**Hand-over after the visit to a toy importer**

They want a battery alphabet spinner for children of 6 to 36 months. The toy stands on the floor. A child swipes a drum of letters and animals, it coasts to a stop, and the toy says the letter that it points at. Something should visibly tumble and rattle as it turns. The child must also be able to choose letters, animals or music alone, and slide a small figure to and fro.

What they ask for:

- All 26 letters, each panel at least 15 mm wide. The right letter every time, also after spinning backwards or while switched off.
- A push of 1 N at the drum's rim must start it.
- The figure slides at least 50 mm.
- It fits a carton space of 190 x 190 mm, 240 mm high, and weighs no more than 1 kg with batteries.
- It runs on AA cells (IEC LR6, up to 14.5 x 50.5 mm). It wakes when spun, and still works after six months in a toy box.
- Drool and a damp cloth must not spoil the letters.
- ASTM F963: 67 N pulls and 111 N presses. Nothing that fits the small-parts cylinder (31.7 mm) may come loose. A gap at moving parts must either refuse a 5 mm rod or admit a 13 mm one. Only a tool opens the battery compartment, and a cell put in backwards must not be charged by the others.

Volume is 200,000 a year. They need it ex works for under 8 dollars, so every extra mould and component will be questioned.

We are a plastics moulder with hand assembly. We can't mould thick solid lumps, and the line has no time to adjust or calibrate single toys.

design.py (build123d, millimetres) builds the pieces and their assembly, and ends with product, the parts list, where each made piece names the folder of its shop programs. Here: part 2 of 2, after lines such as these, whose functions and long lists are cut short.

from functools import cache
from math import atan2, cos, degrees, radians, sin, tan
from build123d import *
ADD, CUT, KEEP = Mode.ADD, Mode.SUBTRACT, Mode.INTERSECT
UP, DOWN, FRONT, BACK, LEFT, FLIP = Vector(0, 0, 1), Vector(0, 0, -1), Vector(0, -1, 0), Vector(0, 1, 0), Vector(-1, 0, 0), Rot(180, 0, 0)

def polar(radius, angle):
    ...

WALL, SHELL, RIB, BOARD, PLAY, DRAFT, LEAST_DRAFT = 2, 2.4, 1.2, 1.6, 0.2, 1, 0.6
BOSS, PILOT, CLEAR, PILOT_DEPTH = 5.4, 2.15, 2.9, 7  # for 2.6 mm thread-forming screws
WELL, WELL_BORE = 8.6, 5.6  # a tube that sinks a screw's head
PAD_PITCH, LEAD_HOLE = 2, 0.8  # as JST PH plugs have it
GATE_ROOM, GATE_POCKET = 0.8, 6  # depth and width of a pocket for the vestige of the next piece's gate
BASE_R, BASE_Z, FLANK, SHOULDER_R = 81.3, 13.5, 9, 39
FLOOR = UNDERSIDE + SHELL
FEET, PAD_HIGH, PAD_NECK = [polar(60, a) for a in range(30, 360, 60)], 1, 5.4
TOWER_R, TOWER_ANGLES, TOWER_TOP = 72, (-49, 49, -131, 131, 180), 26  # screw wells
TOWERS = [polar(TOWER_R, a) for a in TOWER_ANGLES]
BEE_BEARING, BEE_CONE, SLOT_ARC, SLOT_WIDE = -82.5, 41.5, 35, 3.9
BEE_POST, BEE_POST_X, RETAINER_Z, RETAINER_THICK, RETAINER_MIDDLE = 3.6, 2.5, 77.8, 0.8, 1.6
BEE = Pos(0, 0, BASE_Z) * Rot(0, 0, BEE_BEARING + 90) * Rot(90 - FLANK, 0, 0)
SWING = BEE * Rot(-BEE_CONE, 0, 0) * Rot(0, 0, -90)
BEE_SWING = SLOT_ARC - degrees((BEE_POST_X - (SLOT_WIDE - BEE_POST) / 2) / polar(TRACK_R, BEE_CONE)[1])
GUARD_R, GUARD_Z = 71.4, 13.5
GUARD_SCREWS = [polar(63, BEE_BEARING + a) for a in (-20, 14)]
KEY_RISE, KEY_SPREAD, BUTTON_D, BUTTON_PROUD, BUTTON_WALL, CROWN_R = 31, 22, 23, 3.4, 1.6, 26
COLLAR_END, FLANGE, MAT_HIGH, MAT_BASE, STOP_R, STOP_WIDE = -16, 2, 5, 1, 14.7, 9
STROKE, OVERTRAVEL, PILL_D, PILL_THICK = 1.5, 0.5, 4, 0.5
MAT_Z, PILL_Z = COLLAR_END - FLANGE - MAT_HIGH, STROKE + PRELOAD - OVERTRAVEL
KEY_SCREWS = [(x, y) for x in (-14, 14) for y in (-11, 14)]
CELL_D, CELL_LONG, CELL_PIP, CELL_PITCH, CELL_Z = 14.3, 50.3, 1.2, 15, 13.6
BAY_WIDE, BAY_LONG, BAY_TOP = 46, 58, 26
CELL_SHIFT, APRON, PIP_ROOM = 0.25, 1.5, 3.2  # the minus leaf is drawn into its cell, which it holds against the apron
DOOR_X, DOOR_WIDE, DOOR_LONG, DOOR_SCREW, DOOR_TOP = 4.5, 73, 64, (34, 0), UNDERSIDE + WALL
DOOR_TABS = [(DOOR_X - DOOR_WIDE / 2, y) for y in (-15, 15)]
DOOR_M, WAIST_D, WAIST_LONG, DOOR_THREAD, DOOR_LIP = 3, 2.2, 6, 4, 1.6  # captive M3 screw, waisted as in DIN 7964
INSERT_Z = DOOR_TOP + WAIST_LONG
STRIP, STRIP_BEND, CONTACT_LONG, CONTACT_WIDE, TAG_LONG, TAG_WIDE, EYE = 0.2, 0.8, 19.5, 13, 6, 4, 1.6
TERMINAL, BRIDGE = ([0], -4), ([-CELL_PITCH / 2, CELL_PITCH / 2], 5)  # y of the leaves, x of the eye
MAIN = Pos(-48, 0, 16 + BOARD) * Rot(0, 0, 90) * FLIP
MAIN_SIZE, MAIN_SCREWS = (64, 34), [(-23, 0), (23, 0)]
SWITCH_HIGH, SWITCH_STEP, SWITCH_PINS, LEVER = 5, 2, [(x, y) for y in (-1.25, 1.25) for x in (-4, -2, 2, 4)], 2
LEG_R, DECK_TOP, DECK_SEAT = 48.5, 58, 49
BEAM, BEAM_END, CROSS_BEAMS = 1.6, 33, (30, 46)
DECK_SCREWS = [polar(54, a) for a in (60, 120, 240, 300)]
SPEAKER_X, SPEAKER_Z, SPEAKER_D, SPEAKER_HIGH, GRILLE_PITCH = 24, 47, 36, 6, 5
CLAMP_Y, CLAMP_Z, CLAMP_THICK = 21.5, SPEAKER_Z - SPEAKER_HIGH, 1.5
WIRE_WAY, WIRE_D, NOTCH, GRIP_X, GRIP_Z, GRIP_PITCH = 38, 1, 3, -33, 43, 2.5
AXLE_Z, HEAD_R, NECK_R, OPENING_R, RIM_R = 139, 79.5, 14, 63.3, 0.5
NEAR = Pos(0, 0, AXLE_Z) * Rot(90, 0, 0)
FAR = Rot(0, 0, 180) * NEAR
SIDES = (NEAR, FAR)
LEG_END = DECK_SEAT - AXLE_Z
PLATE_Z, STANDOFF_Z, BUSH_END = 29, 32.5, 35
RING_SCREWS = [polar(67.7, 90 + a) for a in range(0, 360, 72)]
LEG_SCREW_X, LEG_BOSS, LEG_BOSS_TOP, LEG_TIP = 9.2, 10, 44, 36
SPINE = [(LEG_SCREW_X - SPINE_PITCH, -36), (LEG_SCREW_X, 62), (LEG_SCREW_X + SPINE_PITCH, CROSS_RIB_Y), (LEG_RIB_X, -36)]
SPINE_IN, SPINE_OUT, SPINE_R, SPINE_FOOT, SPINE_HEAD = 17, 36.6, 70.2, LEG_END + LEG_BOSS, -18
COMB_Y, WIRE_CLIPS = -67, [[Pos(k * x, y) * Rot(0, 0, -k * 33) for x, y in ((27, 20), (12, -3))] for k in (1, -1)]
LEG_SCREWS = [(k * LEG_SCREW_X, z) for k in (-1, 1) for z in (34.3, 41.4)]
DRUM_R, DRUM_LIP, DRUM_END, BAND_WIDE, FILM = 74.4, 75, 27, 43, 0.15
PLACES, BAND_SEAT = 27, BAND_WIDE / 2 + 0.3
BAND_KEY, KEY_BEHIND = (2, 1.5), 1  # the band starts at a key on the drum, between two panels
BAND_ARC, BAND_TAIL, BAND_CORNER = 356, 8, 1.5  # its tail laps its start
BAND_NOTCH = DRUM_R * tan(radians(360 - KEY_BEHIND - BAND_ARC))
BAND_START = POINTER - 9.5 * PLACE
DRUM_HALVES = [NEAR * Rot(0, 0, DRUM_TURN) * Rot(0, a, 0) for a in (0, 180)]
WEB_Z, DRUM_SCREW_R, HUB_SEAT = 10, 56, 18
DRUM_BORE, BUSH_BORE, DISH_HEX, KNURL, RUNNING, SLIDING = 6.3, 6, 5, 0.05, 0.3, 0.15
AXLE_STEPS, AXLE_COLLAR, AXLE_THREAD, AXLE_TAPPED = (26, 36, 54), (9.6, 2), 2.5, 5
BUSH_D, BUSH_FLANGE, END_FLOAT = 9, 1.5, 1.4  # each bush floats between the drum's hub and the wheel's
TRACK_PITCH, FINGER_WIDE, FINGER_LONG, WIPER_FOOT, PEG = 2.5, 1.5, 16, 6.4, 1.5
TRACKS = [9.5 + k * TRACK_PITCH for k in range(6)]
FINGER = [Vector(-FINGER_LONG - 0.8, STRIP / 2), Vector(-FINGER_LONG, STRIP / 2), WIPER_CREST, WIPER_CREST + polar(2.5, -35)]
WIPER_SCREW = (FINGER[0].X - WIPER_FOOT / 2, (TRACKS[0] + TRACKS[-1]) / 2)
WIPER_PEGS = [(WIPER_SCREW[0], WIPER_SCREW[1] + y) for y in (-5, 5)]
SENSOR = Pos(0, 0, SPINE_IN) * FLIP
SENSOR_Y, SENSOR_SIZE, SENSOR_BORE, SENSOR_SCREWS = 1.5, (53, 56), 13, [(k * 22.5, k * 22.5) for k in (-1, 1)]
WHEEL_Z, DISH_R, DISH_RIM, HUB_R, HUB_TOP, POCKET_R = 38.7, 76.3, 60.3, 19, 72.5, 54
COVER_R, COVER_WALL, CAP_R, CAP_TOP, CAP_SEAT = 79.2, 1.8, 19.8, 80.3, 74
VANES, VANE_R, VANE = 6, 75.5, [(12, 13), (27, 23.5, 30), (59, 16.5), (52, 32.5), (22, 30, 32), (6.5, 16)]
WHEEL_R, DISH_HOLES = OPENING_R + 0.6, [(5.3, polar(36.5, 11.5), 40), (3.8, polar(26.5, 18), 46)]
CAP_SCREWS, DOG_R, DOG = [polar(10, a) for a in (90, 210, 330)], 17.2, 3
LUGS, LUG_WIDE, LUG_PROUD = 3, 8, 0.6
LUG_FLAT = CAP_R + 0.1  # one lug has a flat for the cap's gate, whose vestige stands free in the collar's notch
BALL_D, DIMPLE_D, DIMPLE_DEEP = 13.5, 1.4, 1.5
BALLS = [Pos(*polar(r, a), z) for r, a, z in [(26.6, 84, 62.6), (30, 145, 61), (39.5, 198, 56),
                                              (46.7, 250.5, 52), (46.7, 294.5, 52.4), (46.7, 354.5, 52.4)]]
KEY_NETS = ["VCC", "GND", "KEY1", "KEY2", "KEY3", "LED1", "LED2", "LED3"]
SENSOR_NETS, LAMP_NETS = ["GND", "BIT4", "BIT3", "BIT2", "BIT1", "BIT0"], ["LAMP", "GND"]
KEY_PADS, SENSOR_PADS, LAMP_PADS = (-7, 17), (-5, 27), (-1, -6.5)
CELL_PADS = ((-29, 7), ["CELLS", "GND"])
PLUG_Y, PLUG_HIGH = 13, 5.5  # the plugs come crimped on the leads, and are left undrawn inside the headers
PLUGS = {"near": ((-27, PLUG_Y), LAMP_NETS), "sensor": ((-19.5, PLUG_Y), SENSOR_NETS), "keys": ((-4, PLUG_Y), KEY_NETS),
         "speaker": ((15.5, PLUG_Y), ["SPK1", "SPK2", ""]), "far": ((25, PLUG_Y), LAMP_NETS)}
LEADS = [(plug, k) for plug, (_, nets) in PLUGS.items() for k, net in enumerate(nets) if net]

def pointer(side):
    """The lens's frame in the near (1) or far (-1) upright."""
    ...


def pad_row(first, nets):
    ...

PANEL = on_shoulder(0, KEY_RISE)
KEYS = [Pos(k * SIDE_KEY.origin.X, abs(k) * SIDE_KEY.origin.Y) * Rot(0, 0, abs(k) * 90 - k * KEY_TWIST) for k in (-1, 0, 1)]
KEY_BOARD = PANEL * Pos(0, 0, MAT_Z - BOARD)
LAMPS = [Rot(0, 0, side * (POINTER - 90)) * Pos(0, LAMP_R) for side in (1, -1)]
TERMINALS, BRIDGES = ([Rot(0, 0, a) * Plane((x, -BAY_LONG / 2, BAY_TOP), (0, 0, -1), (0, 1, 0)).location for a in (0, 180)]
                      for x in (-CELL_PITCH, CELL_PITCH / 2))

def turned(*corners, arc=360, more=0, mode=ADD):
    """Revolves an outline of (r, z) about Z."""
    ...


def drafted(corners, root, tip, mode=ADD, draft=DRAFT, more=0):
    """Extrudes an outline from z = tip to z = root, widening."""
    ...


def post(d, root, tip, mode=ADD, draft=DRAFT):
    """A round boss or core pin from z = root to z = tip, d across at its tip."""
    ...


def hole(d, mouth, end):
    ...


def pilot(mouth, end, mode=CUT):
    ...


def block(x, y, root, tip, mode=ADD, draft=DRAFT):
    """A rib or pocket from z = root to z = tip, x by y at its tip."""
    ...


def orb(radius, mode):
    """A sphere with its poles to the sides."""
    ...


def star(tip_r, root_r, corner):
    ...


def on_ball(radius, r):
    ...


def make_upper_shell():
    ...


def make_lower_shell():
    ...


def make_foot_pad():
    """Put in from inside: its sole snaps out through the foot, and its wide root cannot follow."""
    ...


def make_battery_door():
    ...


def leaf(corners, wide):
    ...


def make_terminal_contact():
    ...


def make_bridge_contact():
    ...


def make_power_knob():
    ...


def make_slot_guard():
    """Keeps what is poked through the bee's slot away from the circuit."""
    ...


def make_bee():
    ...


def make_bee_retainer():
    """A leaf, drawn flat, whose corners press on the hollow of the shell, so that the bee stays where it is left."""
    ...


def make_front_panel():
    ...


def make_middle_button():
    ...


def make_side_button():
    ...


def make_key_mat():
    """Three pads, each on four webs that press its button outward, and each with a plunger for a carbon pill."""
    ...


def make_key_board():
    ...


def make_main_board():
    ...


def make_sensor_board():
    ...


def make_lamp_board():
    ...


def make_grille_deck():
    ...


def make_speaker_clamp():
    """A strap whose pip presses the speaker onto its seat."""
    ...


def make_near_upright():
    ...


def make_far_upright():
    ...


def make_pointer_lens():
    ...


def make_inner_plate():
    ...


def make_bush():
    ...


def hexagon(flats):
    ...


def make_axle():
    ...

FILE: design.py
def make_drum_half():
    inner, under, hub, collar = DRUM_R - SHELL, WEB_Z - WALL, PLATE_Z - BUSH_FLANGE - END_FLOAT / 2, AXLE_COLLAR[1] / 2
    with BuildPart() as part:
        turned((inner, 0), (DRUM_R, 0), (DRUM_R, BAND_SEAT), (DRUM_LIP, BAND_SEAT), (DRUM_LIP - 0.1, 24.7, 4),
               (DRUM_R - 0.3, DRUM_END, 1), (inner + 0.1, DRUM_END), (inner - 0.1, WEB_Z, 1), (5.4, WEB_Z), (5.1, hub), (DRUM_BORE / 2, hub),
               (DRUM_BORE / 2, HUB_SEAT), (DRUM_BORE / 2 + 0.3, HUB_SEAT - 1), (DRUM_BORE / 2 + 0.5, collar), (5.3, collar),
               (5.5, under, 1), (inner - 0.15, under, 1))
        with Locations((0, -DRUM_R)):  # the band's start is laid against this key, which sets the letters to the wiper
            block(BAND_KEY[0], 1, BAND_SEAT, BAND_SEAT - BAND_KEY[1])
        # half a tongue and half a rebate, two bosses and two wells: equal halves meet
        with Locations(Rot(0, 0, -89)):
            turned((inner, 0), (inner, -1.5), (inner + 1, -1.5), (inner + 1, 0), arc=178)
        with Locations(Rot(0, 0, 90)):
            turned((inner - 1, 0), (inner + 1.15, 0), (inner + 1.15, 1.7), (inner - 1, 1.7), arc=180, mode=CUT)
        with PolarLocations(DRUM_SCREW_R, 2, 45):
            post(BOSS, under, 0)
            pilot(0, under)
        with PolarLocations(DRUM_SCREW_R, 2, 135):
            post(WELL, under, 0)
            post(WELL_BORE, WEB_Z, WALL, CUT)
            hole(CLEAR, 0, WALL)
        with PolarLocations((inner + 5) / 2, 4):
            block(inner - 4.6, RIB, under, under - 5)
        with Locations(WIPER_SCREW):
            post(BOSS, under, WEB_Z - PILOT_DEPTH - 2.6)
            pilot(WEB_Z, WEB_Z - PILOT_DEPTH - 1.4)
        with Locations(*WIPER_PEGS):
            post(PEG, WEB_Z, WEB_Z + RIB)
    return part.part


def make_alphabet_band():
    """A thin self-adhesive label whose end laps its start."""
    with BuildPart() as part:
        with BuildSketch():
            with BuildLine():
                wraps = [CenterArc((0, 0), r, 0, BAND_ARC) for r in (DRUM_R, DRUM_R + FILM)]
                tails = [Line(wrap @ 1, wrap @ 1 + wrap % 1 * BAND_TAIL) for wrap in wraps]
                Line(wraps[0] @ 0, wraps[1] @ 0)
                Line(tails[0] @ 1, tails[1] @ 1)
            make_face()
        extrude(amount=BAND_WIDE / 2, both=True)
        fillet(part.edges().group_by(SortBy.LENGTH)[0], BAND_CORNER)
        with Locations(*[Rot(0, 0, BAND_ARC) * Pos(DRUM_R, BAND_NOTCH, k * BAND_WIDE / 2) for k in (-1, 1)]):  # for the drum's keys
            Box(WALL, BAND_KEY[0] + 2 * PLAY, 2 * BAND_KEY[1], mode=CUT)
    return part.part


def make_wiper():
    """Six sprung fingers, which join the code tracks to the common one."""
    with BuildPart() as part:
        with BuildSketch():
            with Locations(WIPER_SCREW):
                Rectangle(WIPER_FOOT, len(TRACKS) * TRACK_PITCH)
                Circle(CLEAR / 2, mode=CUT)
            with Locations(*WIPER_PEGS):
                Circle(EYE / 2, mode=CUT)
        extrude(amount=STRIP)
        with Locations(*[(0, r) for r in TRACKS]):
            leaf(FINGER, FINGER_WIDE)
    return part.part


def dish_body(inset):
    """The dish filled solid, so far under its face: a ball's cap with a round trough, which the vanes divide."""
    with BuildPart() as vane:
        drafted(VANE, PLATE_Z, DISH_R, draft=2, more=-inset)
        orb(VANE_R - inset, KEEP)
        if not inset:
            fillet(vane.faces().filter_by(GeomType.SPHERE).edges(), 1)
    with BuildPart() as part:
        Sphere(DISH_R - inset)
        turned((HUB_R, DISH_R), (HUB_R + 0.6, 58.3, 2), (POCKET_R - 0.4, 40.1, 5), (POCKET_R + 1, DISH_R), more=inset, mode=CUT)
        with PolarLocations(0, VANES):
            add(vane)
        turned((0, WHEEL_Z - inset), (DISH_RIM - inset, WHEEL_Z - inset), (DISH_RIM - inset - 0.6, HUB_TOP - 1.4 * inset),
               (0, HUB_TOP - 1.4 * inset), mode=KEEP)
    return part.part


def make_vane_dish():
    with BuildPart() as part:
        add(dish_body(0))
        with PolarLocations(0, VANES), Locations((*polar(47.3, 4), 42.2)):  # a bump that trips the ball
            Sphere(3.2)
        with BuildPart(mode=CUT):
            add(dish_body(COVER_WALL))
            for d, spot, end in DISH_HOLES:
                with PolarLocations(0, VANES), Locations(spot):
                    post(d + 2, HUB_TOP, end, CUT, LEAST_DRAFT)
        for d, spot, end in DISH_HOLES:
            with PolarLocations(0, VANES), Locations(spot):
                post(d, end + 15, end, CUT, LEAST_DRAFT)
        with PolarLocations(DOG_R, 2, 90):  # dogs that turn the cover
            block(DOG, DOG, HUB_TOP, HUB_TOP + RIB)
        # socket for the axle with a wide lead-in, and a well for its screw, which is reached through the cap's star
        mouth, end = BUSH_END + END_FLOAT / 2, AXLE_STEPS[2]
        post(DISH_HEX + 2 * SHELL, HUB_TOP - 1, mouth, draft=LEAST_DRAFT)
        drafted(hexagon(DISH_HEX), mouth, end, CUT, 0)
        post(DISH_HEX - PLAY, mouth, mouth + 2.2, CUT, 30)
        hole(CLEAR, end, end + WALL)
        post(WELL_BORE, HUB_TOP, end + WALL, CUT)
        with Locations(*CAP_SCREWS):
            hole(CLEAR, WHEEL_Z, HUB_TOP)
    return part.part


def lugs(top, more=0, mode=ADD):
    """The cap's keys, or their notches in the cover's collar."""
    r, arc = CAP_R + LUG_PROUD + more, degrees((LUG_WIDE + 2 * more) / CAP_R)
    with PolarLocations(0, LUGS, 90 - arc / 2):
        turned((CAP_R - 1, CAP_SEAT), (r, CAP_SEAT), (r + more / 2, top), (CAP_R - 1, top), arc=arc, mode=mode)


def make_clear_cover():
    bore, skirt, seat = DISH_RIM + PLAY, DISH_RIM + PLAY + 1.5, CAP_R + PLAY
    with BuildPart() as part:
        with BuildSketch(Plane.XZ) as sketch:
            with BuildLine():
                rim = Polyline(on_ball(COVER_R - COVER_WALL, bore - 0.1), (bore + 0.1, WHEEL_Z), (WHEEL_R, WHEEL_Z),
                               (WHEEL_R, WHEEL_Z + 1.5), (skirt + 0.2, WHEEL_Z + 1.5), on_ball(COVER_R, skirt))
                collar = Polyline(on_ball(COVER_R, seat + 3.2), (seat + 3.1, CAP_SEAT + 3.6), (seat + 0.1, CAP_SEAT + 3.6), (seat, CAP_SEAT),
                                  (seat - 3, CAP_SEAT), (seat - 3, HUB_TOP), (seat + 1.7, HUB_TOP), on_ball(COVER_R - COVER_WALL, seat + 1.8))
                RadiusArc(rim @ 1, collar @ 0, -COVER_R)
                RadiusArc(collar @ 1, rim @ 0, COVER_R - COVER_WALL)
            make_face()
            fillet(sketch.vertices().group_by(Axis.Y)[-1], 1)
        revolve()
        with PolarLocations(DOG_R, 2, 90):
            block(DOG + 4 * PLAY, DOG + 2 * PLAY, CAP_SEAT, HUB_TOP, CUT)
        with PolarLocations(DISH_RIM, 2):
            block(2 * GATE_ROOM, GATE_POCKET, WHEEL_Z, WHEEL_Z + 1.5, CUT)
        lugs(CAP_TOP, PLAY, CUT)
    return part.part


def make_star_cap():
    with BuildPart() as part:
        turned((0, CAP_SEAT), (CAP_R, CAP_SEAT), (CAP_R - 0.2, CAP_TOP + 1), (0, CAP_TOP + 1))
        Sphere(CAP_TOP, mode=KEEP)
        fillet(part.edges().filter_by(GeomType.CIRCLE).sort_by(SortBy.LENGTH)[-2], 1)
        with Locations((0, 0, on_ball(CAP_TOP, 15)[1] + 0.5)):
            Torus(15.1, 1, mode=CUT)
        with BuildPart() as relief:
            drafted(star(14.2, 8, 1), CAP_TOP - 2, CAP_TOP + 2, draft=3)
            orb(CAP_TOP + 1, KEEP)
            fillet(relief.faces().filter_by(GeomType.SPHERE).edges(), 0.4)
        with BuildPart(mode=CUT):
            post(2 * (CAP_R - WALL), CAP_SEAT, CAP_TOP)
            Sphere(CAP_TOP - WALL, mode=KEEP)
        lugs(CAP_SEAT + WALL)
        split(bisect_by=Plane((0, LUG_FLAT), z_dir=FRONT))
        drafted(star(5.4, 2.5, 0.5), CAP_TOP + 2, CAP_TOP - 3, CUT, 2)
        fillet(part.faces().sort_by(Axis.Z)[-1].inner_wires().edges(), 0.25)
        with Locations(*CAP_SCREWS):
            post(BOSS, CAP_TOP - 2, HUB_TOP)
            pilot(HUB_TOP, HUB_TOP + 6)
    return part.part


# Bought parts

def make_ball():
    """A solid rattle bead, with the dimple in which its gate is sunk."""
    with BuildPart() as part:
        Sphere(BALL_D / 2)
        post(DIMPLE_D, BALL_D / 2, BALL_D / 2 - DIMPLE_DEEP, CUT)
    return part.part

def make_screw(d, length, head, high):
    """Pan head; the origin is under the head."""
    with BuildPart() as part:
        turned((0, -length), (0.3 * d, -length), (d / 2, 0.3 * d - length), (d / 2, 0), (head / 2, 0), (head / 2, high, 0.5 * high), (0, high))
        with Locations((0, 0, high)), PolarLocations(0, 2, angular_range=180):
            Box(0.55 * head, 0.12 * head, high, mode=CUT)
    return part.part


def make_door_screw():
    with BuildPart() as part:
        add(make_screw(DOOR_M, WAIST_LONG + DOOR_THREAD, 5.6, 2.4))
        turned((WAIST_D / 2, 0), (2, 0), (2, -WAIST_LONG), (WAIST_D / 2, -WAIST_LONG), mode=CUT)
    return part.part


def make_insert():
    with BuildPart() as part:
        turned((1.5, 0), (2, 0), (2, -4), (1.5, -4))
    return part.part


def make_cell():
    with BuildPart() as part:
        turned((0, 0), (CELL_D / 2, 0, 0.5), (CELL_D / 2, CELL_LONG - CELL_PIP, 0.5), (2.55, CELL_LONG - CELL_PIP),
               (2.55, CELL_LONG), (0, CELL_LONG))
    return part.part


def make_pill():
    with BuildPart() as part:
        post(PILL_D, 0, PILL_THICK, draft=0)
    return part.part


def make_speaker():
    r = SPEAKER_D / 2
    with BuildPart() as part:
        turned((0, 0), (9, 0), (9, 2), (r, 3.5), (r, SPEAKER_HIGH), (r - 1.3, SPEAKER_HIGH), (6, 4.2), (0, 5))
    return part.part


def make_switch_body():
    with BuildPart() as part:
        block(13, 6.5, 0, SWITCH_HIGH, draft=0)
        block(LEVER + 2 * SWITCH_STEP, LEVER + 0.1, 1, SWITCH_HIGH, CUT, 0)
        with Locations(*SWITCH_PINS):
            post(0.6, 0, -BOARD - 1, draft=0)
    return part.part


def make_switch_lever():
    with BuildPart() as part:
        block(LEVER, LEVER, 1, SWITCH_HIGH + 3, draft=0)
    return part.part


if __name__ == "__main__":
    SWITCH = MAIN * Pos(0, 0, BOARD)
    LAMP_BOARDS = [side * lamp * Pos(0, 0, STANDOFF_Z) for side, lamp in zip(SIDES, LAMPS)]
    screw, long_screw, small_screw = make_screw(2.6, 8, 4.9, 2.1), make_screw(2.6, 10, 4.9, 2.1), make_screw(1.7, 6, 3.2, 1.4)
    wheel_screw, pill = make_screw(AXLE_THREAD, 6, 5, 2.1), make_pill()
    pad, terminal, bridge, cell, side_button = make_foot_pad(), make_terminal_contact(), make_bridge_contact(), make_cell(), make_side_button()
    plate, bush, lens, lamp = make_inner_plate(), make_bush(), make_pointer_lens(), make_lamp_board()
    drum, dish, cover, cap, ball = make_drum_half(), make_vane_dish(), make_clear_cover(), make_star_cap(), make_ball()
    assembly = Compound(children=[
        Location() * make_lower_shell(),  # Lower shell-1
        Location() * make_upper_shell(),  # Upper shell-1
        *[Pos(spot) * pad for spot in FEET],  # Foot pad
        *[Pos(*spot, TOWER_TOP - WALL) * FLIP * long_screw for spot in TOWERS],  # Base screw
        Location() * make_battery_door(),  # Battery door-1
        Pos(*DOOR_SCREW, INSERT_Z) * FLIP * make_insert(),  # Door insert-1
        Pos(*DOOR_SCREW, DOOR_TOP) * FLIP * make_door_screw(),  # Door screw-1
        *[place * terminal for place in TERMINALS],  # Terminal contact
        *[place * bridge for place in BRIDGES],  # Bridge contact
        *[Pos(k * CELL_PITCH, 0, CELL_Z) * Rot(90 if k else -90, 0, 0) * Pos(0, 0, -CELL_LONG / 2 - CELL_SHIFT) * cell for k in (-1, 0, 1)],  # Cell
        MAIN * make_main_board(),  # Main board-1
        *[MAIN * Pos(spot) * FLIP * long_screw for spot in MAIN_SCREWS],  # Main screw
        SWITCH * make_switch_body(),  # Power switch-1
        SWITCH * make_switch_lever(),  # Switch lever-1
        Pos(MAIN.position.X, 0) * make_power_knob(),  # Power knob-1
        Location() * make_slot_guard(),  # Slot guard-1
        *[Pos(*spot, GUARD_Z + WALL) * long_screw for spot in GUARD_SCREWS],  # Guard screw
        BEE * make_bee(),  # Bee-1
        BEE * Pos(0, 0, RETAINER_Z) * make_bee_retainer(),  # Bee retainer-1
        *[BEE * Pos(k * BEE_POST_X, 0, RETAINER_Z - RETAINER_MIDDLE) * FLIP * small_screw for k in (-1, 1)],  # Bee screw
        PANEL * make_front_panel(),  # Front panel-1
        PANEL * KEYS[0] * side_button,  # Orange button-1
        PANEL * KEYS[1] * make_middle_button(),  # Yellow button-1
        PANEL * KEYS[2] * side_button,  # Blue button-1
        PANEL * Pos(0, 0, MAT_Z) * make_key_mat(),  # Key mat-1
        *[PANEL * key * Pos(0, 0, MAT_Z + PILL_Z) * pill for key in KEYS],  # Carbon pill
        KEY_BOARD * make_key_board(),  # Key board-1
        *[KEY_BOARD * Pos(spot) * FLIP * long_screw for spot in KEY_SCREWS],  # Key screw
        Location() * make_grille_deck(),  # Grille deck-1
        *[Pos(*spot, DECK_SEAT - 2 * WALL) * FLIP * long_screw for spot in DECK_SCREWS],  # Deck screw
        Pos(SPEAKER_X, 0, CLAMP_Z) * make_speaker(),  # Speaker-1
        Pos(SPEAKER_X, 0, CLAMP_Z) * make_speaker_clamp(),  # Speaker clamp-1
        *[Pos(SPEAKER_X, k * CLAMP_Y, CLAMP_Z - CLAMP_THICK) * FLIP * long_screw for k in (-1, 1)],  # Clamp screw
        NEAR * make_near_upright(),  # Near upright-1
        FAR * make_far_upright(),  # Far upright-1
        *[side * plate for side in SIDES],  # Inner plate
        *[side * Pos(*spot, PLATE_Z) * FLIP * screw for side in SIDES for spot in RING_SCREWS],  # Plate screw
        *[Pos(x, k * y, DECK_SEAT - WALL) * FLIP * long_screw for k in (-1, 1) for x, y in LEG_SCREWS],  # Leg screw
        *[side * Pos(0, 0, PLATE_Z) * bush for side in SIDES],  # Bush
        *[side * pointer(k) * lens for side, k in zip(SIDES, (1, -1))],  # Pointer lens
        *[place * lamp for place in LAMP_BOARDS],  # Lamp board
        *[place * Pos(0, 0, BOARD) * screw for place in LAMP_BOARDS],  # Board screw
        NEAR * SENSOR * make_sensor_board(),  # Sensor board-1
        *[NEAR * SENSOR * Pos(*spot, BOARD) * screw for spot in SENSOR_SCREWS],  # Board screw
        NEAR * make_axle(),  # Axle-1
        *[half * drum for half in DRUM_HALVES],  # Drum half
        *[half * Pos(*polar(DRUM_SCREW_R, a), WALL) * screw for half in DRUM_HALVES for a in (135, 315)],  # Drum screw
        NEAR * Rot(0, 0, BAND_START) * make_alphabet_band(),  # Alphabet band-1
        DRUM_HALVES[0] * Pos(0, 0, WEB_Z) * make_wiper(),  # Wiper-1
        DRUM_HALVES[0] * Pos(*WIPER_SCREW, WEB_Z + STRIP) * screw,  # Code screw-1
        *[side * dish for side in SIDES],  # Vane dish
        *[side * cover for side in SIDES],  # Clear cover
        *[side * cap for side in SIDES],  # Star cap
        *[side * Pos(*spot, HUB_TOP - 1.4 * COVER_WALL) * FLIP * screw for side in SIDES for spot in CAP_SCREWS],  # Cap screw
        *[side * Pos(0, 0, AXLE_STEPS[2] + WALL) * wheel_screw for side in SIDES],  # Wheel screw
        *[side * BALLS[0] * FLIP * ball for side in SIDES],  # Red ball
        *[side * BALLS[1] * ball for side in SIDES],  # Violet ball
        *[side * BALLS[2] * FLIP * ball for side in SIDES],  # Yellow ball
        *[side * BALLS[3] * Rot(-20, 10, 0) * ball for side in SIDES],  # Green ball
        *[side * BALLS[4] * FLIP * ball for side in SIDES],  # Blue ball
        *[side * BALLS[5] * FLIP * ball for side in SIDES],  # Lime ball
    ])

    def copies(name, last, first=1):
        return [f"{name}-{k}" for k in range(first, last + 1)]

    def put(names, way, travel, **more):
        return {"put": [names] if isinstance(names, str) else names, "from": list(way), "travel": travel, **more}

    def point(place, x=0, y=0, z=0):
        return (place * Pos(x, y, z)).position

    def wire(*stations):
        return {"d": WIRE_D, "finish": "grey plastic", "through": [["frame", list(at), list(way)] for at, way in stations]}

    def under_beams(y, start):
        """Between the deck's beams and the cell bay."""
        return [((x, y, BEAM_END - 2.5), LEFT) for x in (start, -2 * LEG_SCREW_X)]

    def to_plug(plug, k):
        """Through the deck's comb, and in a slack loop to the plug."""
        y, pin = (LEADS.index((plug, k)) - (len(LEADS) - 1) / 2) * GRIP_PITCH, point(MAIN, *pad_row(*PLUGS[plug])[k], -PLUG_HIGH)
        return [((GRIP_X, y, GRIP_Z + NOTCH - WIRE_D / 2), LEFT), ((GRIP_X - 24, pin.Y, GRIP_Z - 3), DOWN), (pin, DOWN)]

    def down_leg(side, column, layer):
        """Through the plate's comb and the deck's slot."""
        x = column * PAD_PITCH
        comb = [point(side, x, y, STANDOFF_Z + layer * WIRE_D) for y in (SPINE[0][1], COMB_Y)]
        slot = [point(side, x, y, WIRE_WAY + 3.3 * (layer - 1) + 1.1 * column) for y in (LEG_END + 8, BEAM_END - AXLE_Z)]
        return [(at, DOWN) for at in comb + slot] + under_beams(slot[0].Y, -7)

    def over_plate(side, clips, layer):
        return [(point(side * clip, z=STANDOFF_Z + layer * WIRE_D), -Plane(side * clip).y_dir) for clip in clips]

    def side_steps(n, name, out):
        """One side of the head is built up on its plate, with the ball wheel shut in behind the upright."""
        sensor = [put("Sensor board-1", -out, 15), put(copies("Board screw", 4, 3), -out, 15)]
        return {"group": name, "steps": [
            {"put": [f"Inner plate-{n}"]}, put(f"Bush-{n}", -out, 15), *(sensor if n == 1 else []),
            put(f"Lamp board-{n}", out, 15), put(f"Board screw-{n}", out, 15),
            {"group": f"{name} wheel", "steps": [
                {"put": [f"Vane dish-{n}"]}, put([f"{colour} ball-{n}" for colour in BALL_COLOURS], out, 35), put(f"Clear cover-{n}", out, 40),
                put(f"Star cap-{n}", out, 15), put(copies("Cap screw", 3 * n, 3 * n - 2), -out, 45)]},
            put(f"@{name} wheel", out, 20),
            {"group": f"{name} ring", "steps": [
                {"put": [f"{name} upright-1"]}, put(f"Pointer lens-{n}", -Plane(SIDES[n - 1] * pointer(3 - 2 * n)).z_dir, 35)]},
            put(f"@{name} ring", out, 60), put(copies("Plate screw", 5 * n, 5 * n - 4), -out, 15)]}

    KEY_WAY, BEE_WAY = Plane(PANEL).z_dir, Plane(BEE).z_dir
    PINK, MAGENTA, WHITE = "#f8bcd9 plastic", "#ea2f88 plastic", "#e9e8f6 plastic"
    BALL_COLOURS = {"Red": "#d81e32", "Violet": "#45308f", "Yellow": "#fdb924", "Green": "#2f7a4b", "Blue": "#62c9d3", "Lime": "#9bd64a"}
    BUTTONS = {"Orange": ("side_button", "#ff6a10"), "Yellow": ("middle_button", "#d9a020"), "Blue": ("side_button", "#0a7fa0")}
    MADE = [("Lower shell", "ABS", PINK), ("Upper shell", "ABS", PINK), ("Foot pad", "TPE", PINK), ("Battery door", "ABS", PINK),
            ("Terminal contact", "spring steel", "nickel"), ("Bridge contact", "spring steel", "nickel"), ("Power knob", "ABS", MAGENTA),
            ("Slot guard", "ABS", MAGENTA), ("Bee", "ABS", PINK), ("Bee retainer", "acetal (POM)", MAGENTA), ("Front panel", "ABS", MAGENTA),
            ("Key mat", "silicone", "translucent white rubber"), ("Grille deck", "ABS", WHITE), ("Speaker clamp", "ABS", WHITE),
            ("Near upright", "ABS", WHITE), ("Far upright", "ABS", WHITE), ("Inner plate", "ABS", WHITE), ("Bush", "acetal (POM)", "white plastic"),
            ("Pointer lens", "PC", "#ff7a00 frosted plastic"), ("Axle", "cold-heading steel C10C", "nickel"), ("Drum half", "ABS", WHITE),
            ("Alphabet band", "PET", "#7fd0ea plastic"), ("Wiper", "phosphor bronze", "silver"), ("Vane dish", "ABS", MAGENTA),
            ("Clear cover", "PC", "clear"), ("Star cap", "ABS", MAGENTA),
            *[(f"{name} board", "FR4", "green plastic") for name in ("Main", "Key", "Sensor", "Lamp")]]
    SPRINGY = ("Terminal contact", "Bridge contact", "Bee retainer", "Speaker clamp", "Alphabet band", "Wiper")

    product = {
        "name": "Spinning alphabet drum toy",
        "yearly": 200000,
        "pieces": {
            **{name: {"folder": name.lower().replace(" ", "_"), "material": material, "finish": finish, "flexible": name in SPRINGY}
               for name, material, finish in MADE},
            **{f"{name} ball": {"bought": "moulded rattle bead 13.5 mm", "material": "PP", "finish": f"{tint} plastic", "rattles": True}
               for name, tint in BALL_COLOURS.items()},
            **{f"{name} button": {"folder": folder, "material": "PC", "finish": f"{tint} translucent plastic"}
               for name, (folder, tint) in BUTTONS.items()},
            # one screw for the head and one for the base
            **{f"{name} screw": {"bought": "TAPPING 2.6x8"} for name in ("Plate", "Board", "Drum", "Code", "Cap")},
            **{f"{name} screw": {"bought": "TAPPING 2.6x10"} for name in ("Base", "Leg", "Deck", "Clamp", "Key", "Main", "Guard")},
            "Bee screw": {"bought": "TAPPING 1.7x6"},
            "Wheel screw": {"bought": "ISO7045 M2.5x6 with nylon locking patch"},
            "Door screw": {"bought": "captive cross-head screw M3x10, waisted", "material": "steel", "finish": "zinc steel",
                           "threads": [{"male": True, "d": DOOR_M, "pitch": 0.5, "from": [0, 0, -WAIST_LONG], "to": [0, 0, -WAIST_LONG - DOOR_THREAD]}]},
            "Door insert": {"bought": "INSERT M3x4"},
            "Cell": {"bought": "CELL AA"},
            "Carbon pill": {"bought": "conductive carbon pill 4 x 0.5", "material": "silicone", "finish": "black rubber"},
            "Speaker": {"bought": "speaker 36 mm 8 ohm 0.5 W", "finish": "black plastic", "grams": 9},
            **{name: {"bought": "slide switch DP3T 30 V 0.5 A", "finish": "black plastic"} for name in ("Power switch", "Switch lever")}},
        "bodies": {
            "frame": ["Lower shell-1"],
            "drum": ["Axle-1", "Alphabet band-1", "Wiper-1", "Code screw-1", *copies("Drum screw", 4), *copies("Cap screw", 6),
                     *[copy for name in ("Drum half", "Vane dish", "Clear cover", "Star cap", "Wheel screw") for copy in copies(name, 2)],
                     *[copy for name in BALL_COLOURS for copy in copies(f"{name} ball", 2)]],  # the balls tumble in their pockets
            "bee": ["Bee-1", "Bee retainer-1", *copies("Bee screw", 2)],
            "knob": ["Power knob-1", "Switch lever-1"],  # the knob is captive under the lever, with 0.1 of play
            **{f"{name} key": [f"{name} button-1"] for name in BUTTONS}},
        "joins": [
            *[[copy, "Axle-1", "press"] for copy in copies("Drum half", 2)],
            *[["Key mat-1", copy, "overmould"] for copy in copies("Carbon pill", 3)],
            *[["Alphabet band-1", copy, "glue"] for copy in copies("Drum half", 2)],  # self-adhesive
            *[[copy, "Lower shell-1", "snap"] for copy in copies("Foot pad", 6)],
            ["Door insert-1", "Lower shell-1", "press"],  # pressed in hot, so that the boss flows into its knurl
            *[[copy, "Lower shell-1", "press"]  # held by the barbs, which cut into the slots' ends
              for copy in copies("Terminal contact", 2) + copies("Bridge contact", 2)],
            ["Power switch-1", "Main board-1", "solder"]],
        "joints": [
            {"name": "drum", "type": "hinge", "on": "frame", "moves": "drum", "at": [0, 0, AXLE_Z], "axis": BACK},
            # the bee has no pin: its post slides along the slot, an arc about this axis
            {"name": "bee", "type": "hinge", "on": "frame", "moves": "bee", "at": point(SWING, z=polar(BASE_R, BEE_CONE)[0]),
             "axis": Plane(SWING).z_dir, "range": [-BEE_SWING, BEE_SWING], "holds_by": ["Bee retainer-1", "Upper shell-1"]},
            {"name": "power", "type": "slide", "on": "frame", "moves": "knob", "at": point(SWITCH, z=SWITCH_HIGH), "axis": BACK,
             "range": [-SWITCH_STEP, SWITCH_STEP], "holds_by": ["Switch lever-1", "Power switch-1"]},
            *[{"name": f"{name} key", "type": "slide", "on": "frame", "moves": f"{name} key", "at": point(PANEL * key, z=COLLAR_END),
               "axis": -KEY_WAY, "range": [0, STROKE]} for name, key in zip(BUTTONS, KEYS)]],
        "stops": [
            *[{"joint": "bee", "at": k * BEE_SWING, "between": ["Bee-1", "Upper shell-1"]} for k in (-1, 1)],
            *[{"joint": "power", "at": k * SWITCH_STEP, "between": ["Switch lever-1", "Power switch-1"]} for k in (-1, 1)],
            *[{"joint": f"{name} key", "at": at, "between": [f"{name} button-1", other]}
              for name in BUTTONS for at, other in ((0, "Front panel-1"), (STROKE, "Key board-1"))]],
        "bends": [["Bee retainer-1", "Upper shell-1"], ["Wiper-1", "Sensor board-1"], *[["Key mat-1", f"{name} button-1"] for name in BUTTONS]],
        "cables": [
            *[wire((point(place, TERMINAL[1], 0, STRIP), Plane(place).z_dir + LEFT), ((-BAY_WIDE / 2, spot[0] + 5, BAY_TOP + 3), LEFT),
                   (point(MAIN, *spot), DOWN)) for place, spot in zip(TERMINALS, pad_row(*CELL_PADS))],
            *[wire(((SPEAKER_X - 9, y, CLAMP_Z + 2.9), DOWN), *under_beams(y, 7), *to_plug("speaker", k)) for k, y in enumerate((-11, 11))],
            *[wire((point(KEY_BOARD, *spot), -KEY_WAY), *under_beams(spot[0], 18), *to_plug("keys", k))
              for k, spot in enumerate(pad_row(KEY_PADS, KEY_NETS))],
            *[wire(*[(point(NEAR, x, -y, z), FRONT) for z in (SPINE_IN, PLATE_Z)], *down_leg(NEAR, k // 3 - 1, k % 3), *to_plug("sensor", k))
              for k, (x, y) in enumerate(pad_row(SENSOR_PADS, SENSOR_NETS))],
            *[wire((point(place, *spot, BOARD), Plane(side).z_dir + 5 * DOWN), *over_plate(side, clips, k), *down_leg(side, hand, k), *to_plug(plug, k))
              for side, hand, place, clips, plug in zip(SIDES, (1, -1), LAMP_BOARDS, WIRE_CLIPS, ("near", "far"))
              for k, spot in enumerate(pad_row(LAMP_PADS, LAMP_NETS))]],

        "order": [
            {"put": ["Upper shell-1"]}, put("Bee-1", BEE_WAY, 15), put("Bee retainer-1", -BEE_WAY, 15), put(copies("Bee screw", 2), -BEE_WAY, 15),
            put("Grille deck-1", DOWN, 50), put(copies("Deck screw", 4), DOWN, 45),
            put("Speaker-1", DOWN, 45), put("Speaker clamp-1", DOWN, 45), put(copies("Clamp screw", 2), DOWN, 45),
            {"group": "head", "steps": [
                {"put": ["Drum half-1"]}, put("Axle-1", BACK, 60), put("Drum half-2", BACK, 60),
                put(copies("Drum screw", 2), FRONT, 45), put(copies("Drum screw", 4, 3), BACK, 45),
                put("Wiper-1", FRONT, 25), put("Code screw-1", FRONT, 30), {"put": ["Alphabet band-1"], "in_place": "wound"},
                side_steps(1, "Near", FRONT), put("@Near", FRONT, 45), put("Wheel screw-1", FRONT, 35),
                side_steps(2, "Far", BACK), put("@Far", BACK, 45), put("Wheel screw-2", BACK, 35)]},
            put("@head", UP, 30), put(copies("Leg screw", 8), DOWN, 45),
            {"group": "panel", "steps": [
                {"put": ["Front panel-1"]}, put([f"{name} button-1" for name in BUTTONS], -KEY_WAY, 45),
                # the mat leaves its mould with the pills on it
                {"group": "mat", "steps": [{"put": ["Key mat-1"]}, put(copies("Carbon pill", 3), -KEY_WAY, 5)]},
                put("@mat", -KEY_WAY, 25), put("Key board-1", -KEY_WAY, 25), put(copies("Key screw", 4), -KEY_WAY, 25)]},
            put("@panel", DOWN, 50),
            {"group": "bottom", "steps": [
                {"put": ["Lower shell-1"]}, put(copies("Foot pad", 6), UP, 10), put("Door insert-1", DOWN, 15),
                put(copies("Terminal contact", 2) + copies("Bridge contact", 2), DOWN, 35), put("Slot guard-1", UP, 20),
                put(copies("Guard screw", 2), UP, 35), put("Power knob-1", UP, 30),
                {"group": "circuit", "steps": [{"put": ["Main board-1"]}, put(["Power switch-1", "Switch lever-1"], DOWN, 10)]},
                put("@circuit", UP, 25), put(copies("Main screw", 2), UP, 20)]},
            put("@bottom", DOWN, 40), put(copies("Base screw", 5), DOWN, 35), put(copies("Cell", 3), DOWN, 25),
            {"put": ["Battery door-1"], "turn": {"at": [DOOR_TABS[0][0], 0, FLOOR], "axis": BACK, "angle": 6}, "path": [[3, 0, -0.3], [0, 0, -20]]},
            put("Door screw-1", DOWN, 15)],
        "show": [{"move": {"Orange key": STROKE}, "seconds": 0.3}, {"light": True, "seconds": 0.2}, {"move": {"Orange key": 0}, "seconds": 0.3},
                 {"move": {"drum": 720}, "seconds": 3.2},
                 {"move": {"bee": BEE_SWING}, "seconds": 0.6}, {"move": {"bee": -BEE_SWING}, "seconds": 1}, {"move": {"bee": 0}, "seconds": 0.6}],
        "spec": {"size": [165, 181, 215], "grams": 860, "volts": 4.5, "loads": [  # the forces of the toy standard's abuse tests (ASTM F963)
            {"on": "Bee-1", "newtons": 67, "way": BEE_WAY},
            {"on": "Near upright-1", "newtons": 67, "way": BACK, "at": point(NEAR, 0, OPENING_R + 3, 44)},
            {"on": "Drum half-1", "newtons": 111, "way": DOWN, "at": point(NEAR, 0, DRUM_R, WEB_Z)},
            {"on": "Yellow button-1", "newtons": 111, "way": -KEY_WAY, "at": point(PANEL, z=BUTTON_PROUD)}]},
    }
